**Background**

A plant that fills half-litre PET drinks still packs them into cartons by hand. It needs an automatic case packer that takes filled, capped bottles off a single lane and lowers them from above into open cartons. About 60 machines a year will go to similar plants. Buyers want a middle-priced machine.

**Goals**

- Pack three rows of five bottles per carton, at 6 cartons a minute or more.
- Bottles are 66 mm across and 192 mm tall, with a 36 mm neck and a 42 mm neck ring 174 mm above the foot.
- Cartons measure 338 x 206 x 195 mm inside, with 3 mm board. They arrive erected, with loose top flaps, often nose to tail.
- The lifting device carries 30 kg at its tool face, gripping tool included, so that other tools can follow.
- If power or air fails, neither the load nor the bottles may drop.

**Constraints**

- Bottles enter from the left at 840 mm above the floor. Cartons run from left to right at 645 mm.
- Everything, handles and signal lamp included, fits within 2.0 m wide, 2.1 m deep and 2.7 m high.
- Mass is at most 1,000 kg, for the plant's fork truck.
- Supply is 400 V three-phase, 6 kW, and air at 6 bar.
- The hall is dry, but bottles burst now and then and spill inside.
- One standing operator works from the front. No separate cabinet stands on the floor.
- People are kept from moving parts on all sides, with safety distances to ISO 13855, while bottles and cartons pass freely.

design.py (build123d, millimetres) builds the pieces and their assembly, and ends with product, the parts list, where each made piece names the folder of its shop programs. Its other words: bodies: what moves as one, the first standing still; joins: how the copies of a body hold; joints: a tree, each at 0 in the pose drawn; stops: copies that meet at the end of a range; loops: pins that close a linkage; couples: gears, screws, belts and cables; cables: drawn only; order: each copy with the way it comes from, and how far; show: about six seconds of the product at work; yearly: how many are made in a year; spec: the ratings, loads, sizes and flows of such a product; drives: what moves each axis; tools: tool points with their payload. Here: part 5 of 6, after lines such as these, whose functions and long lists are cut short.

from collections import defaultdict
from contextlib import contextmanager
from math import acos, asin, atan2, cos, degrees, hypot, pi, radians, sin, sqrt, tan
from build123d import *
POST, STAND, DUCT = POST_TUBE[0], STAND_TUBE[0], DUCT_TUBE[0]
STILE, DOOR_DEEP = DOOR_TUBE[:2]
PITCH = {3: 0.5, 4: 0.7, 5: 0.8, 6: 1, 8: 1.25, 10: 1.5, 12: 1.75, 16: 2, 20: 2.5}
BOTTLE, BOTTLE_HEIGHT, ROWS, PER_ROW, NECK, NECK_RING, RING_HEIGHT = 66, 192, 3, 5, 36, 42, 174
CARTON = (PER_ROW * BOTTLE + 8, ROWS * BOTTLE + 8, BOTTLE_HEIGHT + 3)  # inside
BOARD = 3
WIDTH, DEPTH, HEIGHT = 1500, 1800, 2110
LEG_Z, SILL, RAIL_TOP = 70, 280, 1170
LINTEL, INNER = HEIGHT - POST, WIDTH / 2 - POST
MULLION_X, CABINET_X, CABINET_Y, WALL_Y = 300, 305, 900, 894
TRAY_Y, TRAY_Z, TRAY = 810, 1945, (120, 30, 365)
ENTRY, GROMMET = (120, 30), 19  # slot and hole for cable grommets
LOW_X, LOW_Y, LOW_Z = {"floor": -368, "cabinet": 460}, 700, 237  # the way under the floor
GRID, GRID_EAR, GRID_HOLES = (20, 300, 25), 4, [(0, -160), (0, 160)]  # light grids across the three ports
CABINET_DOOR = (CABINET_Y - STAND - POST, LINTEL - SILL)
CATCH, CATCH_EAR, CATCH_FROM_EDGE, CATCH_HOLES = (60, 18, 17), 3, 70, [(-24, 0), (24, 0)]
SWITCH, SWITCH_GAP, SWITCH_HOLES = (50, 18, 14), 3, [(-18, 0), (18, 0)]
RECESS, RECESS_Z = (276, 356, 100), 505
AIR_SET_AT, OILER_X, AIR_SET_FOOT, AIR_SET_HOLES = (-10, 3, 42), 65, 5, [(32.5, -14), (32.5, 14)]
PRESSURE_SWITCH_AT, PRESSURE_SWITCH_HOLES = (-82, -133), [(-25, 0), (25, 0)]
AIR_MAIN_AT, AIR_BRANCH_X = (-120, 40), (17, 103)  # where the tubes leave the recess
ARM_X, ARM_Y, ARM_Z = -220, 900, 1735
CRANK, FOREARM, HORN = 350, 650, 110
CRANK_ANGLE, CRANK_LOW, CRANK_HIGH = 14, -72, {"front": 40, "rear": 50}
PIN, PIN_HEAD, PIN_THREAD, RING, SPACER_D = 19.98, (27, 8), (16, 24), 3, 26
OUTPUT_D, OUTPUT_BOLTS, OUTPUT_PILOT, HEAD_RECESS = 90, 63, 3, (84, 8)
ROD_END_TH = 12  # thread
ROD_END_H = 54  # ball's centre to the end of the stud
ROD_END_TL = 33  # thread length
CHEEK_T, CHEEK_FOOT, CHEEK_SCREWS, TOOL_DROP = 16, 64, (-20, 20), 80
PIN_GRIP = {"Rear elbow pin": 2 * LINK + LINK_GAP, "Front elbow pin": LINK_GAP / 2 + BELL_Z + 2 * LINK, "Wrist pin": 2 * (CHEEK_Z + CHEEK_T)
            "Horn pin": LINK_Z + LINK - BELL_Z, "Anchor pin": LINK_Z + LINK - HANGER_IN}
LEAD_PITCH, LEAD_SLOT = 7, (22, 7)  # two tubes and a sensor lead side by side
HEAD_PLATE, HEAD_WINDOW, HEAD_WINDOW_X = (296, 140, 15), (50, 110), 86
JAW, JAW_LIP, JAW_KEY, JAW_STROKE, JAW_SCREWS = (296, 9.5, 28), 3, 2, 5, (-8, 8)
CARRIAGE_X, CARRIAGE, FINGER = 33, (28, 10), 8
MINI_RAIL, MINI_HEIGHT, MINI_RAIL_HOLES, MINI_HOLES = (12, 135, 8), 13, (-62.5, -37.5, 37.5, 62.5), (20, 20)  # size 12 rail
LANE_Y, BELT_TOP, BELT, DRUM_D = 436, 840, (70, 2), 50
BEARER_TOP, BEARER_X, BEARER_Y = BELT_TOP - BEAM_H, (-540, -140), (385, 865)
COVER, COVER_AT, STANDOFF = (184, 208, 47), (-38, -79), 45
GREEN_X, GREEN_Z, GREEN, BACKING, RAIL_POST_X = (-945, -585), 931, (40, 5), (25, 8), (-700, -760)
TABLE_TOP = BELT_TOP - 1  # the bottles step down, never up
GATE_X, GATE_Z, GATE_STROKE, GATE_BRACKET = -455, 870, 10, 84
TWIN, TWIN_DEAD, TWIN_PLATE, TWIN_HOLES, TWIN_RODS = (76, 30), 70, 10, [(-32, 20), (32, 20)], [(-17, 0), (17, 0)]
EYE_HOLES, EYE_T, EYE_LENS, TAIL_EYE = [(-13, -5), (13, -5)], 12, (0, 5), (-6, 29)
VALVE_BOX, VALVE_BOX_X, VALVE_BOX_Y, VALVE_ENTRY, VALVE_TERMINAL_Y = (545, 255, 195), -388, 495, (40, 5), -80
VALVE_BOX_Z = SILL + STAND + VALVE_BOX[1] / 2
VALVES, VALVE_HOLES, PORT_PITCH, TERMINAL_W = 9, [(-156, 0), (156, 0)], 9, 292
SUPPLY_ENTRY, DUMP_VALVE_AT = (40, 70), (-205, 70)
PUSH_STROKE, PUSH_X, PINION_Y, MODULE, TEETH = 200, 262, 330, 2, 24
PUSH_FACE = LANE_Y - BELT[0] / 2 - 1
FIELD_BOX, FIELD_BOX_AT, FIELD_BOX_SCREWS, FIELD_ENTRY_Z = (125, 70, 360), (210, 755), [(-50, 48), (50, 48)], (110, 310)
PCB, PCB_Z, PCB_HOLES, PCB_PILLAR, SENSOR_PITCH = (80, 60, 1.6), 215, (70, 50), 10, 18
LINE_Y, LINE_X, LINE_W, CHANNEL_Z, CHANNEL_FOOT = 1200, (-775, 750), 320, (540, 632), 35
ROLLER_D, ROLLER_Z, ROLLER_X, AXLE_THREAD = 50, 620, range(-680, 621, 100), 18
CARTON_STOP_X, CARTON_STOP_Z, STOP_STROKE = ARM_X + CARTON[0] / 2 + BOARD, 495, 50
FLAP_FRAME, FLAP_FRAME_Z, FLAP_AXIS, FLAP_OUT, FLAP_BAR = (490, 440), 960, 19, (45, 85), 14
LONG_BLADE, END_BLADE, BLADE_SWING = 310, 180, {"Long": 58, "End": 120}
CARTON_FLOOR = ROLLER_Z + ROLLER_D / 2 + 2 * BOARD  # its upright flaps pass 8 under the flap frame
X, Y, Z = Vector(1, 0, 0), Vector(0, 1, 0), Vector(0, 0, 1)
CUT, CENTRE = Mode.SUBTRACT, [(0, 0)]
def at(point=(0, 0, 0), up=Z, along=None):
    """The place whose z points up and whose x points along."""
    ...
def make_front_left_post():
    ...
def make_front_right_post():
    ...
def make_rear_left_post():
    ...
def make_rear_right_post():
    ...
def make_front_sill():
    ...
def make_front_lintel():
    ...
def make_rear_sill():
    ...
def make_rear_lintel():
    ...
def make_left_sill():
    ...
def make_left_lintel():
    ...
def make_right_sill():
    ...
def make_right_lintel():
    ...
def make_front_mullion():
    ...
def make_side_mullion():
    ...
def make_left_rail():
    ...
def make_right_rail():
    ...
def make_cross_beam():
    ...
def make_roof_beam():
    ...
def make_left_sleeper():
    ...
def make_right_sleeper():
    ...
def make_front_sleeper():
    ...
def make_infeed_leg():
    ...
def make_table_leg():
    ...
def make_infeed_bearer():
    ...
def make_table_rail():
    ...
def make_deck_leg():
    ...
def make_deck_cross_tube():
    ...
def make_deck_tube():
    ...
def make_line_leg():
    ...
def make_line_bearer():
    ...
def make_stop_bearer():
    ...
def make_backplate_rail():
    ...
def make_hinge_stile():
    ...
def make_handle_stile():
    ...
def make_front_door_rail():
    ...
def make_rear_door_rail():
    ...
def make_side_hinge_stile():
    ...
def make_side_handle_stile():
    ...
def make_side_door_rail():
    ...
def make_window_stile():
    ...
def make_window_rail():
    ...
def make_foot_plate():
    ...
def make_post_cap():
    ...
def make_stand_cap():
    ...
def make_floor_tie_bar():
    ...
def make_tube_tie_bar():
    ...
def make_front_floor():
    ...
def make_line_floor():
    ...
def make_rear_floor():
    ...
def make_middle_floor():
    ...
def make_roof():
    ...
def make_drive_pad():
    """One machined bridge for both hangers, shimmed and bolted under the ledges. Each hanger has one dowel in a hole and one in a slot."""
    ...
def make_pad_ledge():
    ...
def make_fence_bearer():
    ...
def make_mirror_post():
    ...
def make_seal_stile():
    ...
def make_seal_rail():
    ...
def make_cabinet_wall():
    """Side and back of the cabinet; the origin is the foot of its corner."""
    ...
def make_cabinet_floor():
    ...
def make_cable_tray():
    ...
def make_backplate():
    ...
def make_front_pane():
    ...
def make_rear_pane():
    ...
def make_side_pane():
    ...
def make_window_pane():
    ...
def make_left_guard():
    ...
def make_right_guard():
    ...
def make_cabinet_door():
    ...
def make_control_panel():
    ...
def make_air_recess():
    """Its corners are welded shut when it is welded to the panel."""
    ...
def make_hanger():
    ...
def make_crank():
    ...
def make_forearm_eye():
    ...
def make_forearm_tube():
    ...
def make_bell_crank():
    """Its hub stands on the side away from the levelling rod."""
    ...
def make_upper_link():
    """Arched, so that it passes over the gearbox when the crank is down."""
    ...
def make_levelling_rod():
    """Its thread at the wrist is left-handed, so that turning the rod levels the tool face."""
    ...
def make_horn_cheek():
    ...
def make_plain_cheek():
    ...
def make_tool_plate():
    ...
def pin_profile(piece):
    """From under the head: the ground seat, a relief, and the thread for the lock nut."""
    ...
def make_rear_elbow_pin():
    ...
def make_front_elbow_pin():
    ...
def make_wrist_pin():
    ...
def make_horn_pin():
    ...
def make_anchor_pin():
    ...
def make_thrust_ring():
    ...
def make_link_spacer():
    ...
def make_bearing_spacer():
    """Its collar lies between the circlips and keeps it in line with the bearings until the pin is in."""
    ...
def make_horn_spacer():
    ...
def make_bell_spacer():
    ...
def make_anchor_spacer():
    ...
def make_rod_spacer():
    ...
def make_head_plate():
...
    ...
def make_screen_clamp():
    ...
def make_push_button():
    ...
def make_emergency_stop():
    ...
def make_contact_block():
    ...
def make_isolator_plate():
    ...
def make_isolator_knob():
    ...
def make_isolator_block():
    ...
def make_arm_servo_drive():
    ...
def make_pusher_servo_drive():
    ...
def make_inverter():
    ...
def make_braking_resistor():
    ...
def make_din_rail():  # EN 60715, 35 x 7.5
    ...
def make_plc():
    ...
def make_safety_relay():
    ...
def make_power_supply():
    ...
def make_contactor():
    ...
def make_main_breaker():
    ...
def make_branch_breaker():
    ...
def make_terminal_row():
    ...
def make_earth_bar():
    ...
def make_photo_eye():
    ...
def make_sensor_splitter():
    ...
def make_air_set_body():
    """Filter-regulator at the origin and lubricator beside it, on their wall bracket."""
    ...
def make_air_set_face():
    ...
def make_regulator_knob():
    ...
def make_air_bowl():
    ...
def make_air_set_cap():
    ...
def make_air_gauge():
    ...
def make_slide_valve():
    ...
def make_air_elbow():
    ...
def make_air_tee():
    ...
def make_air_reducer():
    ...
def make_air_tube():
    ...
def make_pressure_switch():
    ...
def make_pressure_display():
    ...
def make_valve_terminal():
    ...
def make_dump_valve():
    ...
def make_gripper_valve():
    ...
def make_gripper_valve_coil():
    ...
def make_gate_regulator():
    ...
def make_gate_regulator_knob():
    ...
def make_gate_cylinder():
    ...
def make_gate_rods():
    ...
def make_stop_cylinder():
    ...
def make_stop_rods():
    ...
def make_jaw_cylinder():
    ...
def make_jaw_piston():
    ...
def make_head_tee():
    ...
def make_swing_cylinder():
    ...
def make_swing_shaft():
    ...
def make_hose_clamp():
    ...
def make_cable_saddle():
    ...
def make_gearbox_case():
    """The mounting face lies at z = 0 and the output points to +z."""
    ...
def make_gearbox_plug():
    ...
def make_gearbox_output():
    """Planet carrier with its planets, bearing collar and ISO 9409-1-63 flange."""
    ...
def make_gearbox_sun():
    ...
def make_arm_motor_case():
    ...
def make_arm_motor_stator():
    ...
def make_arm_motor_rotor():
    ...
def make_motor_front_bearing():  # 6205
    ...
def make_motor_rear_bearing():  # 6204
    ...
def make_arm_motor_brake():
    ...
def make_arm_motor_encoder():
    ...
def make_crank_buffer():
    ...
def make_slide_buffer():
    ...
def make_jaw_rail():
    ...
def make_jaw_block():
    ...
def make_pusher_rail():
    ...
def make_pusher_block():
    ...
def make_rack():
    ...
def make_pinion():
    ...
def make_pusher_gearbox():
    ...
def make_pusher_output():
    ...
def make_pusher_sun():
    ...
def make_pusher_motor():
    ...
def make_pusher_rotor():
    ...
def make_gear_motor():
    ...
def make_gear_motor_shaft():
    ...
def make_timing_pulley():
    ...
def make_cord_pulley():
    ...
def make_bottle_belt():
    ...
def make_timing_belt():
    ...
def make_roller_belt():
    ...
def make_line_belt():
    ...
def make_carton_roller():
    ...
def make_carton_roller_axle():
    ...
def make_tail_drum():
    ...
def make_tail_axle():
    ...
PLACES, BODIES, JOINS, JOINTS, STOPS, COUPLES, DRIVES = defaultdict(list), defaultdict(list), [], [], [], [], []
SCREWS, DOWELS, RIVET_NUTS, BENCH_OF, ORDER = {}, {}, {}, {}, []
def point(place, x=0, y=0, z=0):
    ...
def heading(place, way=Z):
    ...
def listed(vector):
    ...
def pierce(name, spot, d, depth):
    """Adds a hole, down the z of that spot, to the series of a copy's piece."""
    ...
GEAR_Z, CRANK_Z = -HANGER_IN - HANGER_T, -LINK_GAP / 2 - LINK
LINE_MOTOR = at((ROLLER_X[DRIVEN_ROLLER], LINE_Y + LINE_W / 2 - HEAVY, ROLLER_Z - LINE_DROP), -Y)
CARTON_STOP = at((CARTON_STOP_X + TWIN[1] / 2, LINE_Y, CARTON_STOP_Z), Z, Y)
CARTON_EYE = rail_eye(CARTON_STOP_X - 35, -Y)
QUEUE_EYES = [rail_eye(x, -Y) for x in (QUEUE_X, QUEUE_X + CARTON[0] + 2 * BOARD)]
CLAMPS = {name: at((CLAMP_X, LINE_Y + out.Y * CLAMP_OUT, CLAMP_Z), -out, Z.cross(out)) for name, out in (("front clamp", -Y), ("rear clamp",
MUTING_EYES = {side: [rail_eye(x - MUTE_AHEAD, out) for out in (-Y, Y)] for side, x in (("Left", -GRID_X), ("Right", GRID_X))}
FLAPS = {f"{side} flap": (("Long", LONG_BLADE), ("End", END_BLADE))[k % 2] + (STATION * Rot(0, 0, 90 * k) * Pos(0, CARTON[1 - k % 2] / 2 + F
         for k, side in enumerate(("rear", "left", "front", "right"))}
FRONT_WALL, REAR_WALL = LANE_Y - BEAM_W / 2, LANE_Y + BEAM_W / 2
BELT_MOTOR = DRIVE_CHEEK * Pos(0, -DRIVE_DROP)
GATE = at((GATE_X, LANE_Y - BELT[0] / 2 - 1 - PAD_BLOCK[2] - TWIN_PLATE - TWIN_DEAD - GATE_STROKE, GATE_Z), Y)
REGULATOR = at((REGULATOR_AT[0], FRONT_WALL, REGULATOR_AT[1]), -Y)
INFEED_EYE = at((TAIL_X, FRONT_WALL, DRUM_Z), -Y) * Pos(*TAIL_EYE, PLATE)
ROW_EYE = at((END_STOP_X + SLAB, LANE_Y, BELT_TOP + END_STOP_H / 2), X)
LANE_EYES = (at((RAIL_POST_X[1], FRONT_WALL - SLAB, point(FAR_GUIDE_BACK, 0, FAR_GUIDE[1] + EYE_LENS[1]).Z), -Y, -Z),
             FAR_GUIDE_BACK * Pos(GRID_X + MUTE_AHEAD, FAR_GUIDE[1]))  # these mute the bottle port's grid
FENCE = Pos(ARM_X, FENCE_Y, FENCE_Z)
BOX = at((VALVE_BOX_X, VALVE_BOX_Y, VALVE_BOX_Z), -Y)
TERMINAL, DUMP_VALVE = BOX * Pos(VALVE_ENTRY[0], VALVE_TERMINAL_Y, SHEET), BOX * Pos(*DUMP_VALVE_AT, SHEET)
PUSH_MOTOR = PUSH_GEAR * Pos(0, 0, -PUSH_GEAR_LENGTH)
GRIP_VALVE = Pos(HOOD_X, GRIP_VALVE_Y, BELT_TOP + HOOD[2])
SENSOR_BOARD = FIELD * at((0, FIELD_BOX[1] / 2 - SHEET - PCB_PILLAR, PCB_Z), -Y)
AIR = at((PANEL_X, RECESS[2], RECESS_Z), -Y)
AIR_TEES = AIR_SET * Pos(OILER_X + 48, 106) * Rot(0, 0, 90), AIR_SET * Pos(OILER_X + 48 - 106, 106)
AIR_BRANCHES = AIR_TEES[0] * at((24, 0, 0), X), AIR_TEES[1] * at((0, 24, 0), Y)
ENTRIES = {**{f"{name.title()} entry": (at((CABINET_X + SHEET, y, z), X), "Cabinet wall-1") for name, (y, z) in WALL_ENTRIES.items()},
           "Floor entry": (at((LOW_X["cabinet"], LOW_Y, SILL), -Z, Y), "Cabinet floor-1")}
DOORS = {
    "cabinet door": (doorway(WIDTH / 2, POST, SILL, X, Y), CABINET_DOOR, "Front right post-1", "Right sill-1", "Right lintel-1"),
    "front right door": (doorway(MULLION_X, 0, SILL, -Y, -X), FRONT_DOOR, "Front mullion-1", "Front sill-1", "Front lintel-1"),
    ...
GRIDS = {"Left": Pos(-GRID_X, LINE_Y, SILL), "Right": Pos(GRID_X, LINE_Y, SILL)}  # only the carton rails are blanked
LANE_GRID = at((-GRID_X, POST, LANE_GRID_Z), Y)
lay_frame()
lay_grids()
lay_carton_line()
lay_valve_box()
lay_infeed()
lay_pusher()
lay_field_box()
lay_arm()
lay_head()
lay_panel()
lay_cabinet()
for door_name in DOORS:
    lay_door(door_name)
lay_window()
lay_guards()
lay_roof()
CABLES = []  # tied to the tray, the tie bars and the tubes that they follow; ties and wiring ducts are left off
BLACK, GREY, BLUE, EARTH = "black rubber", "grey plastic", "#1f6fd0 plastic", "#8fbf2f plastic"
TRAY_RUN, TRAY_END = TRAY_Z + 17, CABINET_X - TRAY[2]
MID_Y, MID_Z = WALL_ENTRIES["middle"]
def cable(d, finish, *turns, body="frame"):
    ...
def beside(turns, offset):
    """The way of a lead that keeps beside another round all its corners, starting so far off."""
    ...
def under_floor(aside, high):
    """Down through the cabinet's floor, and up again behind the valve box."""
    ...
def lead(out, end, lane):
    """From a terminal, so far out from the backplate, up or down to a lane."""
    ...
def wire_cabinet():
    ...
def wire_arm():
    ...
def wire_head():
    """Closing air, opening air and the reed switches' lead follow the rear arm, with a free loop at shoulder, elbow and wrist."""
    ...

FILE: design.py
def wire_stations():
    for d, out, aside, plug in ((9, 150, 0, point(PUSH_MOTOR, 0, 54, -37)), (7, 170, 20, point(PUSH_MOTOR, 0, 52, -83))):
        start, y = lead(out, ("Servo 3", -1), 1450), MID_Y + aside
        cable(d, BLACK, *start, (start[0][0], y, MID_Z), (plug.X, y, MID_Z), (plug.X, plug.Y, MID_Z), plug)
    belt, line = [point(motor, -54, -28, -120) for motor in (BELT_MOTOR, LINE_MOTOR)]
    cable(8, BLACK, *lead(126, ("Inverter 1", -1, 20), 680), *under_floor(10, 680), (-220, 610, 400), (belt.X - 70, 610, 400), (belt.X - 60, belt.Y, 570), belt - Z * 50, belt)
    top, (x, y, _) = under_floor(35, 700)[:2]
    cable(8, BLACK, *lead(134, ("Inverter 2", -1, 20), 700), top, (x, y, LOW_Z - 22), (line.X, y, LOW_Z - 22), (line.X, line.Y, LOW_Z - 22), line)
    coil, offset = point(GRIP_VALVE, 24, 14, 107), PCB[2] + 4
    low, high = [point(SENSOR_BOARD, 0, z - PCB_Z, offset) for z in FIELD_ENTRY_Z]
    to_board = [(CABINET_X - 20, high.Y + 60, high.Z), high + Y * 60, high, point(SENSOR_BOARD, 0, PCB[1] / 2 - 2, offset)]
    for d, aside, out, y, ends in ((5, 40, 72, MID_Y + 42, to_board), (4, 55, 50, MID_Y - 15, [tuple(coil + Y * 200), coil])):
        start = lead(out, ("PLC", -1, aside), MID_Z - 30)
        cable(d, GREY, *start, (start[0][0], y - 90, MID_Z - 30), (start[0][0], y, MID_Z), (ends[0][0], y, MID_Z), *ends)
    row, infeed, carton = point(ROW_EYE, 0, 4, EYE_T), point(INFEED_EYE, 20, 0, 9), point(CARTON_EYE, 0, 4, EYE_T)
    for k, way in enumerate(([row, row + X * 25, (row.X + 60, low.Y, row.Z)],
                             [infeed, (-665, infeed.Y, infeed.Z), (-665, infeed.Y, 750), (-665, 700, 775), (45, 700, 775)],
                             [carton, (carton.X, 900, carton.Z), (60, 900, carton.Z), (60, 900, BELT_TOP)]), -1):
        entry = low + X * (5 * k)
        behind = entry + Y * (60 + 8 * k)
        cable(4, BLACK, *way, (60, behind.Y, low.Z), behind, entry, *[point(SENSOR_BOARD, k * SENSOR_PITCH, y - PCB[1] / 2, offset) for y in (-20, 2)])
    for grid, side in zip(GRIDS.values(), (-1, 1)):
        plug, (top, (x, y, _), *_) = point(grid, -side * GRID[0] / 2, 20 - GRID[1] / 2, 12), under_floor(9 + 13 * side, 720)
        rise = [(side * (INNER - inward), plug.Y, z) for inward, z in ((75, LOW_Z - 30), (75, SILL + 65), (-30, SILL + 65), (-30, plug.Z))]
        cable(5, GREY, *lead(96 + 4 * side, ("Safety relay", -1, -6 + 6 * side), 745), top, (x, y, LOW_Z - 30), (x, plug.Y, LOW_Z - 30), *rise, plug)


def wire_guards():
    for (side, grid), inward, clear in zip(GRIDS.items(), (X, -X), (40, 55)):
        for eye in MUTING_EYES[side]:
            start, out = point(eye, 0, -6, EYE_T / 2), heading(eye)
            turn, socket = start + inward * clear, point(grid, z=12) + inward * (GRID[0] / 2) + out * 100
            drop = turn + out * 100
            cable(4, BLACK, start + inward * 20, turn, drop, (drop.X, drop.Y, SILL + 110), socket + inward * 20 + Z * 45, socket + inward * 20, socket)
    plug, *sockets = [point(LANE_GRID, GRID[0] / 2, y, 12) for y in (130, -120, -135)]
    *way, up = under_floor(47, 720)
    cable(5, GREY, *lead(84, ("Safety relay", -1, 18), 745), *way, up, (plug.X + 30, *up[1:]), (plug.X + 30, plug.Y, up[2]), plug + X * 30, plug)
    for start, socket in zip((point(LANE_EYES[0], -20, 0, EYE_T / 2), point(LANE_EYES[1], 0, 11, EYE_T / 2)), sockets):
        x, z = socket.X - 28, GREEN_Z + 10
        cable(4, BLACK, start, (start.X, start.Y, z - 12), (x, start.Y, z + 6), (x, start.Y, socket.Z), (x, socket.Y + 20, socket.Z), socket - X * GRID[0])
    # Door switches, in series round the lintels
    inset, z = POST + 6, LINTEL - SWITCH[2] / 2
    switches = [[[point(place, w - CATCH_FROM_EDGE + aside, 0, -deep) + Z * (z - place.position.Z) for deep in (DOOR_DEEP + SWITCH_GAP + SWITCH[1], inset)] for aside in (-8, 8)]
                for place, (w, h), *_ in DOORS.values() if (w, h) != CABINET_DOOR]
    relay, lane = lead(95, ("Safety relay", 1, -12), 1290), TRAY_Y - 48
    x, near, far = WIDTH / 2 - inset, inset, DEPTH - inset
    out_of_cabinet = [(x - 30, lane, TRAY_RUN), (CABINET_X - 40, lane, TRAY_RUN), (CABINET_X - 70, lane, z), (CABINET_X - 70, near, z)]
    cable(4, GREY, *relay, (x - 30, relay[0][1], 1290), (x - 30, relay[0][1], TRAY_RUN), *out_of_cabinet, *switches[0][0][::-1])
    for k, (leaves, via, enters) in enumerate(((1, [], 1), (0, [(-x, near, z), (-x, far, z)], 0), (1, [], 1), (0, [(x, far, z)], 0))):
        cable(4, GREY, *switches[k][leaves], *via, *switches[k + 1][enters][::-1])


def into_valve_box(aside, x):
    """Up from the floor's grommet, and in through the valve box's upper one."""
    inside = point(BOX, SUPPLY_ENTRY[0] + x, SUPPLY_ENTRY[1], 45)
    return (inside.X, LOW_Y + aside, inside.Z), inside


def from_valve(column, lane, x):
    """From the top of the valve terminal through the back of its box, and along a lane to x."""
    port = point(TERMINAL, column * PORT_PITCH, 25, 45)
    level = VALVE_BOX_Z + VALVE_ENTRY[1]
    return [port, Vector(port.X, port.Y, level), Vector(port.X, lane, level), Vector(x, lane, level)]


def pipe_air():
    tee, hole = point(AIR_TEES[1], -24), point(AIR, *AIR_MAIN_AT)
    cable(12, BLUE, tee, (hole.X + 20, tee.Y - 10, tee.Z), (hole.X, tee.Y - 20, hole.Z), hole + Y * 150, *under_floor(-40, hole.Z), *into_valve_box(-40, -35), point(DUMP_VALVE, 25, 0, 43))
    outlet, inlet = point(DUMP_VALVE, 0, -20, 43), point(TERMINAL, -TERMINAL_W / 2, 0, 43)
    cable(12, BLUE, outlet, (outlet.X, inlet.Y, inlet.Z), inlet)
    (behind, inside), coil = into_valve_box(-28, -15), point(DUMP_VALVE, 15, 0, 90)
    cable(4, GREY, *lead(76, ("Safety relay", -1, -18), 670), *under_floor(-28, 670), behind, (inside.X, coil.Y, coil.Z), coil)
    (behind, inside), node = into_valve_box(-18, 5), point(TERMINAL, TERMINAL_W / 2 - 35, 25, 43)
    cable(8, GREY, *lead(66, ("PLC", -1, -40), 660), *under_floor(-18, 660), behind, inside, (node.X, inside.Y, inside.Z), node)
    tee, top = point(AIR_BRANCHES[1], z=4), point(AIR, AIR_BRANCH_X[0], RECESS[1] / 2, AIR_SET_AT[2])
    port = point(GRIP_VALVE, 8, 18, 30)
    cable(6, BLUE, tee, tee + Z * 9, top - Z * 9, top + Z * 55, (top.X + 30, MID_Y - 44, top.Z + 55), (top.X + 30, MID_Y - 44, MID_Z), (port.X, MID_Y - 44, MID_Z), port + Y * 180, port)
    tee, switch = point(AIR_BRANCHES[0], z=4), point(AIR, *PRESSURE_SWITCH_AT) + X * 5
    cable(6, BLUE, tee, tee + Z * 78, (tee.X, switch.Y + 30, tee.Z + 78), (switch.X, switch.Y + 30, tee.Z + 78), switch + Y * 30, switch)
    feed, port = point(REGULATOR, -60, 16, 12), point(GATE, TWIN[0] / 2, 0, 12)
    cable(6, BLUE, feed, (feed.X, feed.Y, port.Z), (feed.X, port.Y, port.Z), port)


def pipe_cylinders():
    """Each cylinder has two tubes from its valve, and a lead from its two reed switches to the terminal's inputs."""
    members = ((6, BLUE, -1), (6, BLUE, 0), (4, BLACK, 1))
    inlet, *ports = point(REGULATOR, -95, 0, 16), point(GATE, TWIN[0] / 2, 0, 60), point(GATE, TWIN[0] / 2, 0, 45)
    for (d, finish, k), ends in zip(members, ([inlet - X * 25, inlet], *[[port + (24, 0, -38), port + X * 24, port] for port in ports])):
        way = from_valve(-5, VALVE_BOX_Y + 80, BEARER_X[0] - 47)
        top, x, y = Vector(way[-1].X, way[-1].Y, BEARER_TOP - 27), -INNER - 35, FRONT_WALL - 30
        sag = [(x, top.Y, top.Z), (x, y, top.Z), (x, y, BEARER_TOP + 18), (BEARER_X[0], y, BEARER_TOP + 20), (GATE_X, y, BEARER_TOP + 38)]
        cable(d, finish, *beside([*way, top, *sag], Y * (k * LEAD_PITCH)), *ends)

    def side_port(place, z, ahead):
        return [point(place, -TWIN[0] / 2 - out, 0, z) for out in (ahead, 0)]

    def flap_port(name):
        kind, length, place = FLAPS[name]
        return [point(place, FLAP_FRAME[kind == "End"] / 2 + 30, 30 * (kind == "Long")), point(place, length / 2 + 75)]

    def eye_port(eye):
        return [point(eye, 0, 4, EYE_T) - Y * 70 - X * 25, point(eye, 0, 4, EYE_T)]

    ports = [(595, side_port(CLAMPS["rear clamp"] * Rot(0, 0, 180), 11, 36), members), (605, side_port(CLAMPS["front clamp"], 11, 27), members),
             (615, eye_port(QUEUE_EYES[0]), members[2:]), (625, flap_port("front flap"), members), (635, flap_port("left flap"), members),
             (670, eye_port(QUEUE_EYES[1]), members[2:]), (660, side_port(CARTON_STOP, 34, 50), members), (650, flap_port("right flap"), members),
             (640, flap_port("rear flap"), members)]
    for column, (lane, (turn, end), leads) in enumerate(ports, -4):
        way = from_valve(column, lane, turn.X)
        for d, finish, k in leads:
            cable(d, finish, *beside([*way, (turn.X, turn.Y, way[-1].Z), turn, end], Y * (k * LEAD_PITCH)))
    turn, end = side_port(FENCE, 55, 45)
    *way, low, _ = from_valve(5, VALVE_BOX_Y + 80, turn.X)
    for d, finish, k in members:
        cable(d, finish, *beside([*way, low, (low.X, low.Y, turn.Z), turn, end], Y * (k * LEAD_PITCH)))


def seal_entries():
    """Pierces the cabinet's entry plates for each lead that passes them."""
    for piece, (place, _) in ENTRIES.items():
        plane = Plane(place)
        for one in CABLES:
            points = [Vector(p) for _, p, _ in one["through"]]
            for a, b in zip(points, points[1:]):
                before, after = [(p - plane.origin).dot(plane.z_dir) for p in (a, b)]
                spot = a - plane.z_dir * before if abs(before) < abs(after) else b - plane.z_dir * after
                if before * after < 0 and (spot - plane.origin).length < ENTRY[0] / 2:
                    pierce(f"{piece}-1", at(spot + plane.z_dir * 5, plane.z_dir), one["d"], 12)


wire_cabinet()
wire_arm()
wire_head()
wire_stations()
wire_guards()
pipe_air()
pipe_cylinders()
seal_entries()


# ---------------------------------------------------------------- the working cycle

def reach(y, z):
    """Shoulder angles, from the pose as drawn, that bring the wrist to y and z."""
    far = hypot(y - ARM_Y, z - ARM_Z)
    lean, spread = degrees(atan2(y - ARM_Y, ARM_Z - z)), degrees(acos((CRANK ** 2 + far ** 2 - FOREARM ** 2) / (2 * CRANK * far)))
    return {"front shoulder": round(spread - lean - 90 - CRANK_ANGLE, 2), "rear shoulder": round(spread + lean - 90 - CRANK_ANGLE, 2)}


def jaws(travel):
    return {"front jaws": travel, "rear jaws": travel}


LIP_PLAY = 1.5  # the lips close and open this far under the neck rings
HANG = TOOL_DROP + HEAD_PLATE[2] + MINI_HEIGHT + CARRIAGE[1] - JAW_KEY + JAW[2] - JAW_LIP + RING_HEIGHT  # wrist to the bottles' feet
PICK_Y = PUSH_FACE + PUSH_STROKE + ROWS * BOTTLE / 2
PICK_Z, PLACE_Z, CARRY_Z = TABLE_TOP + HANG - LIP_PLAY, CARTON_FLOOR + HANG - LIP_PLAY, FLAP_FRAME_Z + 70 + HANG
CARTON_RUN = CARTON[0] + 2 * BOARD + TWIN[1] + 20  # the full carton's tail is past the stop before that rises
SHOW = [{"move": move, "seconds": seconds} for move, seconds in (
    ({"bottle belt": 720, "front clamp": GATE_STROKE, "rear clamp": GATE_STROKE}, 0.9),
    ({"bottle gate": GATE_STROKE, "row fence": -STOP_STROKE}, 0.3),
    ({"pusher pinion": PUSH_STROKE * 360 / (pi * MODULE * TEETH), **reach(PICK_Y, PICK_Z + 90)}, 0.7),
    ({"pusher pinion": 0, **reach(PICK_Y, PICK_Z)}, 0.5),
    ({"bottle gate": 0, "row fence": 0, **jaws(JAW_STROKE)}, 0.3),
    (reach(PICK_Y, PICK_Z + 140), 0.3),
    *[(reach(y, CARRY_Z), 0.4) for y in (ARM_Y, (ARM_Y + LINE_Y) / 2, LINE_Y)],  # 5 m/s2 at most: the swinging bottles press 140 N on a jaw set
    *[(reach(LINE_Y, PLACE_Z + lift), 0.2) for lift in (280, 200, 130, 60, 0)],
    (jaws(0), 0.2),
    *[(reach(LINE_Y, PLACE_Z + lift), 0.25) for lift in (60, 240)],
    ({"front shoulder": 0, "rear shoulder": 0}, 0.5),
    ({"left flap": BLADE_SWING["End"], "right flap": BLADE_SWING["End"]}, 0.4),
    ({"front flap": BLADE_SWING["Long"], "rear flap": BLADE_SWING["Long"], "carton stop": -STOP_STROKE}, 0.3),
    ({"carton line": round(degrees(2 * CARTON_RUN / ROLLER_D))}, 1.2),
    ({"carton stop": 0, "front clamp": 0, "rear clamp": 0}, 0.3))]


def copies(piece, shape):
    return [place * shape for place in PLACES[piece]]


if __name__ == "__main__":
    assembly = Compound(children=[
        *copies("Front left post", make_front_left_post()),  # Front left post
        *copies("Foot plate", make_foot_plate()),  # Foot plate
        *copies("Post cap", make_post_cap()),  # Post cap
        *copies("Front sill", make_front_sill()),  # Front sill
        *copies("Front lintel", make_front_lintel()),  # Front lintel
        *copies("Front right post", make_front_right_post()),  # Front right post
        *copies("Left sill", make_left_sill()),  # Left sill
        *copies("Left lintel", make_left_lintel()),  # Left lintel
        *copies("Right sill", make_right_sill()),  # Right sill
        *copies("Right lintel", make_right_lintel()),  # Right lintel
        *copies("Front mullion", make_front_mullion()),  # Front mullion
        *copies("Side mullion", make_side_mullion()),  # Side mullion
        *copies("Cross beam", make_cross_beam()),  # Cross beam
        *copies("Front floor", make_front_floor()),  # Front floor
        *copies("Middle floor", make_middle_floor()),  # Middle floor
        *copies("Cabinet floor", make_cabinet_floor()),  # Cabinet floor
        *copies("Cabinet wall", make_cabinet_wall()),  # Cabinet wall
        *copies("Seal stile", make_seal_stile()),  # Seal stile
        *copies("Seal rail", make_seal_rail()),  # Seal rail
        *copies("Backplate rail", make_backplate_rail()),  # Backplate rail
        *copies("Rear left post", make_rear_left_post()),  # Rear left post
        *copies("Rear sill", make_rear_sill()),  # Rear sill
        *copies("Rear lintel", make_rear_lintel()),  # Rear lintel
        *copies("Rear right post", make_rear_right_post()),  # Rear right post
        *copies("Line floor", make_line_floor()),  # Line floor
        *copies("Rear floor", make_rear_floor()),  # Rear floor
        *copies("Left rail", make_left_rail()),  # Left rail
        *copies("Mirror post", make_mirror_post()),  # Mirror post
        *copies("Right rail", make_right_rail()),  # Right rail
        *copies("Roof beam", make_roof_beam()),  # Roof beam
        *copies("Pad ledge", make_pad_ledge()),  # Pad ledge
        *copies("Left sleeper", make_left_sleeper()),  # Left sleeper
        *copies("Right sleeper", make_right_sleeper()),  # Right sleeper
        *copies("Front sleeper", make_front_sleeper()),  # Front sleeper
        *copies("Infeed leg", make_infeed_leg()),  # Infeed leg
        *copies("Table leg", make_table_leg()),  # Table leg
        *copies("Infeed bearer", make_infeed_bearer()),  # Infeed bearer
        *copies("Stand cap", make_stand_cap()),  # Stand cap
        *copies("Fence bearer", make_fence_bearer()),  # Fence bearer
        *copies("Table rail", make_table_rail()),  # Table rail
        *copies("Deck leg", make_deck_leg()),  # Deck leg
        *copies("Deck cross tube", make_deck_cross_tube()),  # Deck cross tube
        *copies("Deck tube", make_deck_tube()),  # Deck tube
        *copies("Line leg", make_line_leg()),  # Line leg
        *copies("Line bearer", make_line_bearer()),  # Line bearer
        *copies("Stop bearer", make_stop_bearer()),  # Stop bearer
        *copies("Cable tray", make_cable_tray()),  # Cable tray
        *copies("Floor tie bar", make_floor_tie_bar()),  # Floor tie bar
        *copies("Tube tie bar", make_tube_tie_bar()),  # Tube tie bar
        *copies("Earth stud", make_earth_stud()),  # Earth stud
        *copies("Levelling foot", make_levelling_foot()),  # Levelling foot
        *copies("Foot nut", make_foot_nut()),  # Foot nut
        *copies("Light grid", make_light_grid()),  # Light grid
        *copies("Grid mirror", make_grid_mirror()),  # Grid mirror
        *copies("Stop cylinder", make_stop_cylinder()),  # Stop cylinder
        *copies("Stop rods", make_stop_rods()),  # Stop rods
        *copies("Stop pad", make_stop_pad()),  # Stop pad
        *copies("Rear channel", make_rear_channel()),  # Rear channel
        *copies("Line motor plate", make_line_motor_plate()),  # Line motor plate
        *copies("Gear motor", make_gear_motor()),  # Gear motor
        *copies("Gear motor shaft", make_gear_motor_shaft()),  # Gear motor shaft
        *copies("Cord pulley", make_cord_pulley()),  # Cord pulley
        *copies("Carton roller", make_carton_roller()),  # Carton roller
        *copies("Carton roller axle", make_carton_roller_axle()),  # Carton roller axle
        *copies("Line belt", make_line_belt()),  # Line belt
        *copies("Roller belt", make_roller_belt()),  # Roller belt
        *copies("Pulley guard", make_pulley_guard()),  # Pulley guard
        *copies("Front channel", make_front_channel()),  # Front channel
        *copies("Guide post", make_guide_post()),  # Guide post
        *copies("Carton rail bar", make_carton_rail_bar()),  # Carton rail bar
        *copies("Guide rod", make_guide_rod()),  # Guide rod
        *copies("Carton rail", make_carton_rail()),  # Carton rail
        *copies("Clamp knob", make_clamp_knob()),  # Clamp knob
        *copies("Clamp bracket", make_clamp_bracket()),  # Clamp bracket
        *copies("Gate cylinder", make_gate_cylinder()),  # Gate cylinder
        *copies("Gate rods", make_gate_rods()),  # Gate rods
        *copies("Photo eye", make_photo_eye()),  # Photo eye
        *copies("Muting eye", make_photo_eye()),  # Muting eye
        *copies("Column block", make_column_block()),  # Column block
        *copies("Flap frame", make_flap_frame()),  # Flap frame
        *copies("Column", make_column()),  # Column
        *copies("Long bar", make_long_bar()),  # Long bar
        *copies("Long blade", make_long_blade()),  # Long blade
        *copies("Swing cylinder", make_swing_cylinder()),  # Swing cylinder
        *copies("Swing shaft", make_swing_shaft()),  # Swing shaft
        *copies("Flap bearing", make_flap_bearing()),  # Flap bearing
        *copies("End bar", make_end_bar()),  # End bar
        *copies("End blade", make_end_blade()),  # End blade
        *copies("Valve box", make_valve_box()),  # Valve box
        *copies("Cable grommet", make_cable_grommet()),  # Cable grommet
        *copies("Valve terminal", make_valve_terminal()),  # Valve terminal
        *copies("Dump valve", make_dump_valve()),  # Dump valve
        *copies("Valve box cover", make_valve_box_cover()),  # Valve box cover
        *copies("Foot block", make_foot_block()),  # Foot block
        *copies("Infeed beam", make_infeed_beam()),  # Infeed beam
        *copies("Head drum", make_head_drum()),  # Head drum
        *copies("Tail drum", make_tail_drum()),  # Tail drum
        *copies("Tail axle", make_tail_axle()),  # Tail axle
        *copies("Drive cheek", make_drive_cheek()),  # Drive cheek
        *copies("Drum bearing outer", make_drum_bearing_outer()),  # Drum bearing outer
        *copies("Drum bearing inner", make_drum_bearing_inner()),  # Drum bearing inner
        *copies("Tail plate", make_tail_plate()),  # Tail plate
        *copies("Bearing cheek", make_bearing_cheek()),  # Bearing cheek
        *copies("Timing pulley", make_timing_pulley()),  # Timing pulley
        *copies("Timing belt", make_timing_belt()),  # Timing belt
        *copies("Bottle belt", make_bottle_belt()),  # Bottle belt
        *copies("Cover standoff", make_cover_standoff()),  # Cover standoff

        *copies("Drive cover", make_drive_cover()),  # Drive cover
        *copies("Cover strip", make_cover_strip()),  # Cover strip
        *copies("Far guide", make_far_guide()),  # Far guide
        *copies("Near guide", make_near_guide()),  # Near guide
        *copies("Row fence", make_row_fence()),  # Row fence
        *copies("Rail post", make_rail_post()),  # Rail post
        *copies("Bottle rail bar", make_bottle_rail_bar()),  # Bottle rail bar
        *copies("Bottle rail", make_bottle_rail()),  # Bottle rail
        *copies("Gate bracket", make_gate_bracket()),  # Gate bracket
        *copies("Gate regulator", make_gate_regulator()),  # Gate regulator
        *copies("Gate regulator knob", make_gate_regulator_knob()),  # Gate regulator knob
        *copies("End stop", make_end_stop()),  # End stop
        *copies("Collating table", make_collating_table()),  # Collating table
        *copies("Table stop", make_table_stop()),  # Table stop
        *copies("Table guide", make_table_guide()),  # Table guide
        *copies("Pusher deck", make_pusher_deck()),  # Pusher deck
        *copies("Pusher rail", make_pusher_rail()),  # Pusher rail
        *copies("Pusher block", make_pusher_block()),  # Pusher block
        *copies("Slide buffer", make_slide_buffer()),  # Slide buffer
        *copies("Pusher slide", make_pusher_slide()),  # Pusher slide
        *copies("Rack", make_rack()),  # Rack
        *copies("Pusher post", make_pusher_post()),  # Pusher post
        *copies("Pusher arm", make_pusher_arm()),  # Pusher arm
        *copies("Pusher plate", make_pusher_plate()),  # Pusher plate
        *copies("Pusher bracket", make_pusher_bracket()),  # Pusher bracket
        *copies("Pusher gearbox", make_pusher_gearbox()),  # Pusher gearbox
        *copies("Pusher output", make_pusher_output()),  # Pusher output
        *copies("Pusher sun", make_pusher_sun()),  # Pusher sun
        *copies("Pusher motor", make_pusher_motor()),  # Pusher motor
        *copies("Pusher rotor", make_pusher_rotor()),  # Pusher rotor
        *copies("Pinion", make_pinion()),  # Pinion
        *copies("Pusher hood", make_pusher_hood()),  # Pusher hood
        *copies("Hood leg", make_hood_leg()),  # Hood leg
        *copies("Gripper valve", make_gripper_valve()),  # Gripper valve
        *copies("Gripper valve coil", make_gripper_valve_coil()),  # Gripper valve coil
        *copies("Field box", make_field_box()),  # Field box
        *copies("Round grommet", make_round_grommet()),  # Round grommet
        *copies("Board standoff", make_board_standoff()),  # Board standoff
        *copies("Board nut", make_board_nut()),  # Board nut
        *copies("Sensor board", make_sensor_board()),  # Sensor board
        *copies("Field box cover", make_field_box_cover()),  # Field box cover
        *copies("Drive pad", make_drive_pad()),  # Drive pad
        *copies("Hanger", make_hanger()),  # Hanger
        *copies("Gearbox case", make_gearbox_case()),  # Gearbox case
        *copies("Gearbox output", make_gearbox_output()),  # Gearbox output
        *copies("Gearbox sun", make_gearbox_sun()),  # Gearbox sun
        *copies("Gearbox plug", make_gearbox_plug()),  # Gearbox plug
        *copies("Arm motor case", make_arm_motor_case()),  # Arm motor case
        *copies("Arm motor stator", make_arm_motor_stator()),  # Arm motor stator
        *copies("Arm motor rotor", make_arm_motor_rotor()),  # Arm motor rotor
        *copies("Motor front bearing", make_motor_front_bearing()),  # Motor front bearing
        *copies("Motor rear bearing", make_motor_rear_bearing()),  # Motor rear bearing
        *copies("Arm motor brake", make_arm_motor_brake()),  # Arm motor brake
        *copies("Arm motor encoder", make_arm_motor_encoder()),  # Arm motor encoder
        *copies("Crank buffer", make_crank_buffer()),  # Crank buffer
        *copies("Crank", make_crank()),  # Crank
        *copies("Cable saddle", make_cable_saddle()),  # Cable saddle
        *copies("Anchor pin", make_anchor_pin()),  # Anchor pin
        *copies("Rear elbow pin", make_rear_elbow_pin()),  # Rear elbow pin
        *copies("Link spacer", make_link_spacer()),  # Link spacer
        *copies("Forearm tube", make_forearm_tube()),  # Forearm tube
        *copies("Hose clamp", make_hose_clamp()),  # Hose clamp
        *copies("Forearm eye", make_forearm_eye()),  # Forearm eye
        *copies("Bore circlip", make_bore_circlip()),  # Bore circlip
        *copies("Bearing spacer", make_bearing_spacer()),  # Bearing spacer
        *copies("Pivot bearing outer", make_pivot_bearing_outer()),  # Pivot bearing outer
        *copies("Pivot bearing inner", make_pivot_bearing_inner()),  # Pivot bearing inner
        *copies("Thrust ring", make_thrust_ring()),  # Thrust ring
        *copies("Pin nut", make_pin_nut()),  # Pin nut
        *copies("Wrist pin", make_wrist_pin()),  # Wrist pin
        *copies("Plain cheek", make_plain_cheek()),  # Plain cheek
        *copies("Front elbow pin", make_front_elbow_pin()),  # Front elbow pin
        *copies("Horn cheek", make_horn_cheek()),  # Horn cheek
        *copies("Tool plate", make_tool_plate()),  # Tool plate
        *copies("Head tee", make_head_tee()),  # Head tee
        *copies("Sensor splitter", make_sensor_splitter()),  # Sensor splitter
        *copies("Bell spacer", make_bell_spacer()),  # Bell spacer
        *copies("Bell crank", make_bell_crank()),  # Bell crank
        *copies("Horn pin", make_horn_pin()),  # Horn pin
        *copies("Horn spacer", make_horn_spacer()),  # Horn spacer
        *copies("Anchor spacer", make_anchor_spacer()),  # Anchor spacer
        *copies("Upper link", make_upper_link()),  # Upper link
        *copies("Levelling rod", make_levelling_rod()),  # Levelling rod
        *copies("Rod end", make_rod_end_body()),  # Rod end
        *copies("Rod end ball", make_rod_end_ball()),  # Rod end ball
        *copies("Jam nut", make_jam_nut()),  # Jam nut
        *copies("Rod end LH", make_rod_end_body()),  # Rod end LH
        *copies("Rod end ball LH", make_rod_end_ball()),  # Rod end ball LH
        *copies("Jam nut LH", make_jam_nut()),  # Jam nut LH
        *copies("Rod spacer", make_rod_spacer()),  # Rod spacer
        *copies("Head plate", make_head_plate()),  # Head plate
        *copies("Centring ring", make_centring_ring()),  # Centring ring
        *copies("Jaw rail", make_jaw_rail()),  # Jaw rail
        *copies("Jaw block", make_jaw_block()),  # Jaw block
        *copies("Jaw cylinder", make_jaw_cylinder()),  # Jaw cylinder
        *copies("Jaw piston", make_jaw_piston()),  # Jaw piston
        *copies("Jaw carriage", make_jaw_carriage()),  # Jaw carriage
        *copies("Jaw", make_jaw()),  # Jaw
        *copies("Control panel", make_control_panel()),  # Control panel
        *copies("Air recess", make_air_recess()),  # Air recess
        *copies("Earth lug", make_earth_lug()),  # Earth lug
        *copies("Earth nut", make_earth_nut()),  # Earth nut
        *copies("Vent", make_vent()),  # Vent
        *copies("Cabinet fan", make_cabinet_fan()),  # Cabinet fan
        *copies("Touch screen", make_touch_screen()),  # Touch screen
        *copies("Screen glass", make_screen_glass()),  # Screen glass
        *copies("Screen clamp", make_screen_clamp()),  # Screen clamp
        *copies("Isolator plate", make_isolator_plate()),  # Isolator plate
        *copies("Isolator knob", make_isolator_knob()),  # Isolator knob
        *copies("Isolator block", make_isolator_block()),  # Isolator block
        *copies("Start button", make_push_button()),  # Start button
        *copies("Contact block", make_contact_block()),  # Contact block
        *copies("Reset button", make_push_button()),  # Reset button
        *copies("Stop button", make_push_button()),  # Stop button
        *copies("Emergency stop", make_emergency_stop()),  # Emergency stop
        *copies("Power lamp", make_push_button()),  # Power lamp
        *copies("Air set body", make_air_set_body()),  # Air set body
        *copies("Air set face", make_air_set_face()),  # Air set face
        *copies("Air bowl", make_air_bowl()),  # Air bowl
        *copies("Regulator knob", make_regulator_knob()),  # Regulator knob
        *copies("Air set cap", make_air_set_cap()),  # Air set cap
        *copies("Air gauge", make_air_gauge()),  # Air gauge
        *copies("Slide valve", make_slide_valve()),  # Slide valve
        *copies("Air elbow", make_air_elbow()),  # Air elbow
        *copies("Air tube", make_air_tube()),  # Air tube
        *copies("Air tee", make_air_tee()),  # Air tee
        *copies("Air reducer", make_air_reducer()),  # Air reducer
        *copies("Pressure switch", make_pressure_switch()),  # Pressure switch
        *copies("Pressure display", make_pressure_display()),  # Pressure display
        *copies("Main grommet", make_main_grommet()),  # Main grommet
        *copies("Branch grommet", make_branch_grommet()),  # Branch grommet
        *copies("Panel seal", make_panel_seal()),  # Panel seal
        *copies("Panel shim", make_panel_shim()),  # Panel shim
        *copies("Top entry", make_top_entry()),  # Top entry
        *copies("Middle entry", make_middle_entry()),  # Middle entry
        *copies("Floor entry", make_floor_entry()),  # Floor entry
        *copies("Supply gland", make_supply_gland()),  # Supply gland
        *copies("Gland nut", make_gland_nut()),  # Gland nut
        *copies("Backplate", make_backplate()),  # Backplate
        *copies("Arm servo drive", make_arm_servo_drive()),  # Arm servo drive
        *copies("Pusher servo drive", make_pusher_servo_drive()),  # Pusher servo drive
        *copies("Braking resistor", make_braking_resistor()),  # Braking resistor
        *copies("Inverter", make_inverter()),  # Inverter
        *copies("DIN rail", make_din_rail()),  # DIN rail
        *copies("PLC", make_plc()),  # PLC
        *copies("Safety relay", make_safety_relay()),  # Safety relay
        *copies("Power supply", make_power_supply()),  # Power supply
        *copies("Contactor", make_contactor()),  # Contactor
        *copies("Branch breaker", make_branch_breaker()),  # Branch breaker
        *copies("Main breaker", make_main_breaker()),  # Main breaker
        *copies("Terminal row", make_terminal_row()),  # Terminal row
        *copies("Earth bar", make_earth_bar()),  # Earth bar
        *copies("Door seal", make_door_seal()),  # Door seal
        *copies("Cabinet door", make_cabinet_door()),  # Cabinet door
        *copies("Lock body", make_lock_body()),  # Lock body
        *copies("Lock spindle", make_lock_spindle()),  # Lock spindle
        *copies("Lock nut", make_lock_nut()),  # Lock nut
        *copies("Door pull", make_door_pull()),  # Door pull
        *copies("Hinge fixed leaf", make_hinge_fixed_leaf()),  # Hinge fixed leaf
        *copies("Hinge moving leaf", make_hinge_moving_leaf()),  # Hinge moving leaf
        *copies("Lock tongue", make_lock_tongue()),  # Lock tongue
        *copies("Door switch", make_door_switch()),  # Door switch
        *copies("Door catch", make_door_catch()),  # Door catch
        *copies("Hinge stile", make_hinge_stile()),  # Hinge stile
        *copies("Front door rail", make_front_door_rail()),  # Front door rail
        *copies("Handle stile", make_handle_stile()),  # Handle stile
        *copies("Front pane", make_front_pane()),  # Front pane
        *copies("Door handle", make_door_handle()),  # Door handle
        *copies("Rear door rail", make_rear_door_rail()),  # Rear door rail
        *copies("Rear pane", make_rear_pane()),  # Rear pane
        *copies("Pane clip", make_pane_clip()),  # Pane clip
        *copies("Side hinge stile", make_side_hinge_stile()),  # Side hinge stile
        *copies("Side door rail", make_side_door_rail()),  # Side door rail
        *copies("Side handle stile", make_side_handle_stile()),  # Side handle stile
        *copies("Side pane", make_side_pane()),  # Side pane
        *copies("Window stile", make_window_stile()),  # Window stile
        *copies("Window rail", make_window_rail()),  # Window rail
        *copies("Window pane", make_window_pane()),  # Window pane
        *copies("Window shim", make_window_shim()),  # Window shim
        *copies("Left guard", make_left_guard()),  # Left guard
        *copies("Right guard", make_right_guard()),  # Right guard
        *copies("Roof", make_roof()),  # Roof
        *copies("Beacon base", make_beacon_base()),  # Beacon base
        *copies("Beacon lens", make_beacon_lens()),  # Beacon lens
        *copies("Lintel grommet", make_lintel_grommet()),  # Lintel grommet
        *copies("Button screw M4x6", make_screw("Button", 4, 6)),  # Button screw M4x6
        *copies("Button screw M4x8", make_screw("Button", 4, 8)),  # Button screw M4x8
        *copies("Button screw M4x10", make_screw("Button", 4, 10)),  # Button screw M4x10
        *copies("Button screw M4x12", make_screw("Button", 4, 12)),  # Button screw M4x12
        *copies("Button screw M4x16", make_screw("Button", 4, 16)),  # Button screw M4x16
        *copies("Button screw M4x20", make_screw("Button", 4, 20)),  # Button screw M4x20
        *copies("Button screw M4x25", make_screw("Button", 4, 25)),  # Button screw M4x25
        *copies("Button screw M5x10", make_screw("Button", 5, 10)),  # Button screw M5x10
        *copies("Button screw M5x16", make_screw("Button", 5, 16)),  # Button screw M5x16
        *copies("Button screw M5x20", make_screw("Button", 5, 20)),  # Button screw M5x20
        *copies("Button screw M6x30", make_screw("Button", 6, 30)),  # Button screw M6x30
        *copies("Button screw M8x16", make_screw("Button", 8, 16)),  # Button screw M8x16
        *copies("Button screw M8x20", make_screw("Button", 8, 20)),  # Button screw M8x20
        *copies("Cap screw M3x6", make_screw("Cap", 3, 6)),  # Cap screw M3x6
        *copies("Cap screw M3x8", make_screw("Cap", 3, 8)),  # Cap screw M3x8
        *copies("Cap screw M3x10", make_screw("Cap", 3, 10)),  # Cap screw M3x10
        *copies("Cap screw M3x16", make_screw("Cap", 3, 16)),  # Cap screw M3x16
        *copies("Cap screw M4x16", make_screw("Cap", 4, 16)),  # Cap screw M4x16
        *copies("Cap screw M4x20", make_screw("Cap", 4, 20)),  # Cap screw M4x20
        *copies("Cap screw M4x25", make_screw("Cap", 4, 25)),  # Cap screw M4x25
        *copies("Cap screw M4x30", make_screw("Cap", 4, 30)),  # Cap screw M4x30
        *copies("Cap screw M4x35", make_screw("Cap", 4, 35)),  # Cap screw M4x35
        *copies("Cap screw M5x16", make_screw("Cap", 5, 16)),  # Cap screw M5x16
        *copies("Cap screw M5x20", make_screw("Cap", 5, 20)),  # Cap screw M5x20
        *copies("Cap screw M5x25", make_screw("Cap", 5, 25)),  # Cap screw M5x25
        *copies("Cap screw M5x30", make_screw("Cap", 5, 30)),  # Cap screw M5x30
        *copies("Cap screw M5x40", make_screw("Cap", 5, 40)),  # Cap screw M5x40
        *copies("Cap screw M5x45", make_screw("Cap", 5, 45)),  # Cap screw M5x45
        *copies("Cap screw M5x60", make_screw("Cap", 5, 60)),  # Cap screw M5x60
        *copies("Cap screw M6x10", make_screw("Cap", 6, 10)),  # Cap screw M6x10
        *copies("Cap screw M6x12", make_screw("Cap", 6, 12)),  # Cap screw M6x12
        *copies("Cap screw M6x16", make_screw("Cap", 6, 16)),  # Cap screw M6x16
        *copies("Cap screw M6x20", make_screw("Cap", 6, 20)),  # Cap screw M6x20
        *copies("Cap screw M6x30", make_screw("Cap", 6, 30)),  # Cap screw M6x30
        *copies("Cap screw M6x35", make_screw("Cap", 6, 35)),  # Cap screw M6x35
        *copies("Cap screw M6x40", make_screw("Cap", 6, 40)),  # Cap screw M6x40
        *copies("Cap screw M6x55", make_screw("Cap", 6, 55)),  # Cap screw M6x55
        *copies("Cap screw M8x20", make_screw("Cap", 8, 20)),  # Cap screw M8x20
        *copies("Cap screw M8x25", make_screw("Cap", 8, 25)),  # Cap screw M8x25
        *copies("Cap screw M8x30", make_screw("Cap", 8, 30)),  # Cap screw M8x30
        *copies("Cap screw M8x65", make_screw("Cap", 8, 65)),  # Cap screw M8x65
        *copies("Cap screw M8x90", make_screw("Cap", 8, 90)),  # Cap screw M8x90
        *copies("Cap screw M10x40", make_screw("Cap", 10, 40)),  # Cap screw M10x40
        *copies("Cap screw M12x35", make_screw("Cap", 12, 35)),  # Cap screw M12x35
        *copies("Cap screw M12x40", make_screw("Cap", 12, 40)),  # Cap screw M12x40
        *copies("Cap screw M16x60", make_screw("Cap", 16, 60)),  # Cap screw M16x60
        *copies("Flange screw M4x16", make_screw("Flange", 4, 16)),  # Flange screw M4x16
        *copies("Set screw M4x5", make_screw("Set", 4, 5)),  # Set screw M4x5
        *copies("Set screw M5x6", make_screw("Set", 5, 6)),  # Set screw M5x6
        *copies("Set screw M5x8", make_screw("Set", 5, 8)),  # Set screw M5x8
        *copies("Set screw M8x12", make_screw("Set", 8, 12)),  # Set screw M8x12
        *copies("Sunk screw M5x16", make_screw("Sunk", 5, 16)),  # Sunk screw M5x16
        *copies("Sunk screw M5x20", make_screw("Sunk", 5, 20)),  # Sunk screw M5x20
        *copies("Sunk screw M5x25", make_screw("Sunk", 5, 25)),  # Sunk screw M5x25
        *copies("Rivet nut M4x10.5", make_rivet_nut(4, 10.5)),  # Rivet nut M4x10.5
        *copies("Rivet nut M5x12.5", make_rivet_nut(5, 12.5)),  # Rivet nut M5x12.5
        *copies("Rivet nut M5x15.5", make_rivet_nut(5, 15.5)),  # Rivet nut M5x15.5
        *copies("Rivet nut M6x14.5", make_rivet_nut(6, 14.5)),  # Rivet nut M6x14.5
        *copies("Dowel 5x20", make_dowel(5, 20)),  # Dowel 5x20
        *copies("Dowel 6x20", make_dowel(6, 20)),  # Dowel 6x20
        *copies("Dowel 6x30", make_dowel(6, 30)),  # Dowel 6x30
        *copies("Dowel 6x40", make_dowel(6, 40)),  # Dowel 6x40
        *copies("Dowel 8x24", make_dowel(8, 24)),  # Dowel 8x24
        *copies("Dowel 10x80", make_dowel(10, 80)),  # Dowel 10x80
    ])


def made(material, finish, *pieces, **more):
    return {piece: {"folder": piece.lower().replace(" ", "_"), "material": material, "finish": finish, **more} for piece in pieces}


def bought(name, material, finish, grams, threads=(), **more):
    return {"bought": name, "material": material, "finish": finish, "grams": grams, **({"threads": threads} if threads else {}), **more}


def thread(d, z, points=CENTRE, male=False, pitch=None, plane=Plane.XY, **more):
    return [{"male": male, "d": d, "pitch": pitch or PITCH[d], **more, "from": listed(plane.from_local_coords((*p, z[0]))), "to": listed(plane.from_local_coords((*p, z[1])))} for p in points]


def screw_in(d):
    return thread(d, (0, -7), male=True, pitch=1.5)


def axle_threads(half):
    return thread(8, (-half, AXLE_THREAD - half)) + thread(8, (half, half - AXLE_THREAD))


STEEL, ALLOY, STAINLESS = "mild steel S235", "aluminium 6061-T6", "stainless steel 304"
WHITE, DARK, GEAR_BLUE = "#dde4ee paint", "#16181c paint", "#1d5c8c paint"
SERVO = "AC servo motor 400 V 2 kW 3000 rpm, 130 flange, with 24 V brake and absolute encoder"
GEARBOX = "two-stage planetary gearbox 31:1, output flange ISO 9409-1-63 with 7 x M6, pilot 110, 330 N m"
PUSH_SERVO, PUSH_GEARBOX = "AC servo motor 400 V 750 W 3000 rpm, 80 flange, with encoder", "planetary gearbox 10:1, square flange 62, shaft 16"
GEAR_MOTOR, AIR_UNIT = "three-phase gear motor 400 V 120 W, 90 frame, 10:1, long flatted shaft 15", "filter-regulator and lubricator G1/4, 10 bar, with gauge"
HINGE_NAME, LOCK, TOWER = "zinc alloy door hinge 98 x 65", "quarter-turn cabinet lock, grip 50", "LED signal tower 24 V 3 W"
JAW_GUIDE, PUSH_GUIDE = "profile rail and carriage miniature 12, long, 135 long", "profile rail and carriage 15, flanged, 460 long"
JAW_AIR, SWING_AIR = "compact air cylinder 32 x 5, double-acting, with two reed switches", "rotary air cylinder, vane type, 1.8 N m, adjustable to 180 degrees, with two reed switches"
JAW_VALVE = "pneumatic double solenoid valve 5/2 24 V 3 W, bistable, with a check valve in its supply"  # the jaws stay as they are without air or current
GATE_AIR, STOP_AIR = "twin-rod air cylinder 25 x 10, with two reed switches", "twin-rod air cylinder 25 x 50, with two reed switches"
ROLLER, TAIL_ROLLER = "conveyor roller 50 x 304, three grooves, with ball bearings and axle 15, tapped M8", "conveyor roller 50 x 72, with ball bearings"
ISOLATOR, HMI, PRESSURE = "padlockable isolator handle, plate 68", "touch screen 10 inch 24 V 12 W", "digital pressure switch 10 bar 24 V"
BARREL, BARREL_NUT = thread(22, (0, -18), male=True, pitch=1.5), thread(22, (0, -19), pitch=1.5)
OUTPUT_FACE = CRANK_Z + OUTPUT_PILOT - GEAR_Z
ROD_STUD = (-ROD_END_H, ROD_END_TL - ROD_END_H)

product = {
    "name": "Top-load bottle case packer with a two-axis parallel arm",
    "yearly": 60,
    "pieces": {
        **made(STEEL, WHITE, "Front left post", "Front right post", "Rear left post", "Rear right post", "Front sill", "Front lintel", "Rear sill", "Rear lintel", "Left sill",
               "Left lintel", "Right sill", "Right lintel", "Front mullion", "Side mullion", "Left rail", "Right rail", "Cross beam", "Roof beam", "Left sleeper", "Right sleeper",
               "Front sleeper", "Stand cap", "Window stile", "Window rail", "Floor tie bar", "Tube tie bar",
               "Infeed leg", "Table leg", "Infeed bearer", "Table rail", "Deck leg", "Deck cross tube", "Deck tube", "Line leg", "Line bearer", "Stop bearer", "Backplate rail",
               "Hinge stile", "Handle stile", "Front door rail", "Rear door rail", "Side hinge stile", "Side handle stile", "Side door rail", "Foot plate", "Post cap", "Drive pad",
               "Pad ledge", "Fence bearer", "Mirror post", "Seal stile", "Seal rail", "Pusher bracket", "Line motor plate"),
        **made("steel DC01", WHITE, "Roof", "Front floor", "Middle floor", "Line floor", "Rear floor", "Cabinet wall", "Cabinet floor", "Cable tray", "Cabinet door", "Control panel", "Air recess", "Drive cover", "Valve box", "Valve box cover"),
        **made("galvanised steel DX51D", "zinc steel", "Backplate"),
        **made("PC", "clear", "Front pane", "Rear pane", "Side pane", "Left guard", "Right guard"),
        **made("PC", "#6f9ee0 clear", "Window pane"),
        **made("steel DC01", "#757772 paint", "Field box", "Field box cover"),
        **made("FR4", "green plastic", "Sensor board"),
        **made(ALLOY, "black anodised aluminium", "Hanger", "Crank", "Forearm eye", "Forearm tube", "Bell crank", "Upper link", "Levelling rod", "Horn cheek", "Plain cheek", "Tool plate",
               "Head plate"),
        **made("aluminium 7075-T6", "black anodised aluminium", "Jaw carriage", "Jaw"),
        **made(ALLOY, "aluminium", "Infeed beam", "Foot block", "Drive cheek", "Bearing cheek", "Tail plate", "Bottle rail bar", "Rail post", "Far guide", "Near guide", "End stop",
               "Pusher slide", "Pusher post", "Pusher arm", "Carton rail bar", "Guide post", "Column block", "Flap frame", "Long bar", "End bar"),
        **made(ALLOY, WHITE, "Pusher plate", "Pusher deck"),
        **{piece: made("alloy steel 42CrMo4", "blackened steel", piece, threads=thread(PIN_THREAD[0], (pin_profile(piece)[-1][1], pin_profile(piece)[-3][1]), male=True))[piece] for piece in PIN_GRIP},
        **made("free-cutting steel 11SMnPb30", "blackened steel", "Thrust ring", "Link spacer", "Bearing spacer", "Horn spacer", "Bell spacer", "Anchor spacer", "Rod spacer", "Centring ring"),
        **made("stainless steel 303", "stainless steel", "Head drum", "Guide rod", "Column"),
        **made(STAINLESS, "stainless steel", "Cover strip", "Collating table", "Table stop", "Row fence", "Gate bracket", "Clamp bracket", "Pusher hood", "Hood leg",
               "Front channel", "Rear channel", "Pulley guard", "Long blade", "End blade"),
        **made("HDPE", "#2f9f78 plastic", "Bottle rail", "Carton rail"),
        **made("HDPE", "white plastic", "Table guide"),
        **made("acetal (POM)", "white plastic", "Stop pad", "Flap bearing"),
        **{piece: {"bought": f"{dict(Cap='ISO4762', Button='ISO7380', Sunk='ISO10642', Set='ISO4026')[kind]} M{d}x{length}", "finish": "blackened steel" if kind == "Cap" and (d >= 8 or (d, length) == (6, 40)) else "stainless steel"}
           for piece, (kind, d, length) in SCREWS.items() if kind != "Flange"},
        "Flange screw M4x16": bought("flanged button head screw ISO 7380-2 M4 x 16", "stainless steel", "stainless steel", 2, thread(4, (0, -16), male=True)),
        **{piece: bought(f"blind rivet nut M{d} x {length}, small countersunk head, steel", "steel", "zinc steel", round(d * d * length / 180, 1), thread(d, (d + 0.5 - length, -length)))
           for piece, (d, length) in RIVET_NUTS.items()},
        **{piece: {"bought": f"ISO2338 {d}x{length}"} for piece, (d, length) in DOWELS.items()},
        "Pin nut": {"bought": "ISO7040 M16", "finish": "blackened steel"},
        "Foot nut": {"bought": "ISO4032 M20"},
        "Earth nut": {"bought": "ISO4032 M5"},
        "Earth stud": bought("earthing stud M5 x 12 with 13 flange, for drawn-arc welding, copper plated", STEEL, "copper", 2.5, thread(5, (12, 2), male=True)),
        "Earth lug": bought("crimp cable lug DIN 46234 5-6", "copper", "zinc steel", 2),
        "Board nut": {"bought": "ISO4032 M3"},
        "Jam nut": {"bought": "ISO4035 M12", "finish": "blackened steel"},
        "Pivot bearing outer": {"bought": "BEARING 6004"},
        "Pivot bearing inner": {"bought": "BEARING 6004"},
        "Bore circlip": bought("bore circlip DIN 472 42 x 1.75, groove 44.5 x 1.85", "spring steel", "blackened steel", 5.4, flexible=True),
        "Drum bearing outer": {"bought": "BEARING 6002"},
        "Drum bearing inner": {"bought": "BEARING 6002"},
        "Rod end": bought("rod end M12, male, bore 12, 19 kN", "steel", "blackened steel", 59, thread(ROD_END_TH, ROD_STUD, male=True)),
        "Rod end ball": bought("rod end M12, male, bore 12, 19 kN", "bearing steel", "chrome", 26),
        "Rod end LH": bought("rod end M12, male, left-hand, bore 12, 19 kN", "steel", "blackened steel", 59, thread(ROD_END_TH, ROD_STUD, male=True, hand="left")),
        "Rod end ball LH": bought("rod end M12, male, left-hand, bore 12, 19 kN", "bearing steel", "chrome", 26),
        "Jam nut LH": bought("thin hexagon nut M12, left-hand, 18 across flats, 6 high", "steel", "blackened steel", 8, thread(12, (0, 6), hand="left")),
        "Cover standoff": bought("hexagon standoff M4 x 45, male-female", "steel", "zinc steel", 14, thread(4, (0, -8), male=True) + thread(4, (STANDOFF, STANDOFF - 10))),
        "Board standoff": bought("hexagon standoff M3 x 10, male-female", "brass", "brass", 2, thread(3, (0, -6), male=True) + thread(3, (PCB_PILLAR, PCB_PILLAR - 7.5))),
        "Clamp knob": bought("star knob 30, stud M6 x 18", "steel", "black plastic", 14, thread(6, (0, 18), male=True)),
        "Levelling foot": bought("levelling foot M20 x 95, steel base 80, 1500 kg", "steel", "chrome", 900, thread(20, (135, 40), male=True)),
        "Hinge fixed leaf": bought(HINGE_NAME, "zinc", DARK, 140),
        "Hinge moving leaf": bought(HINGE_NAME, "zinc", DARK, 110),
        "Door handle": bought("cranked profile handle 640", "aluminium", "#26282e paint", 480),
        "Door pull": bought("bridge handle 120", "PA6", "black plastic", 60),
        "Door catch": bought("magnetic catch 60 x 18, 10 kg", "ABS", "light grey plastic", 35),
        "Pane clip": bought("glazing clamp 52 x 24", "PA6", "black plastic", 8),
        "Door switch": bought("inductive safety switch 24 V, two channels", "PA6", "light grey plastic", 35),
        "Light grid": bought("safety light grid 300, sender and receiver in one, 14 mm resolution, 24 V 5 W, with inputs for two muting sensors, and blanking", "aluminium", "#e8c21a paint", 320),
        "Grid mirror": bought("passive mirror bar 300 for a safety light grid", "aluminium", "aluminium", 110),
        "Lock body": bought(LOCK, "zinc", "chrome", 75, thread(22, (0, -STAND), male=True, pitch=1.5)),
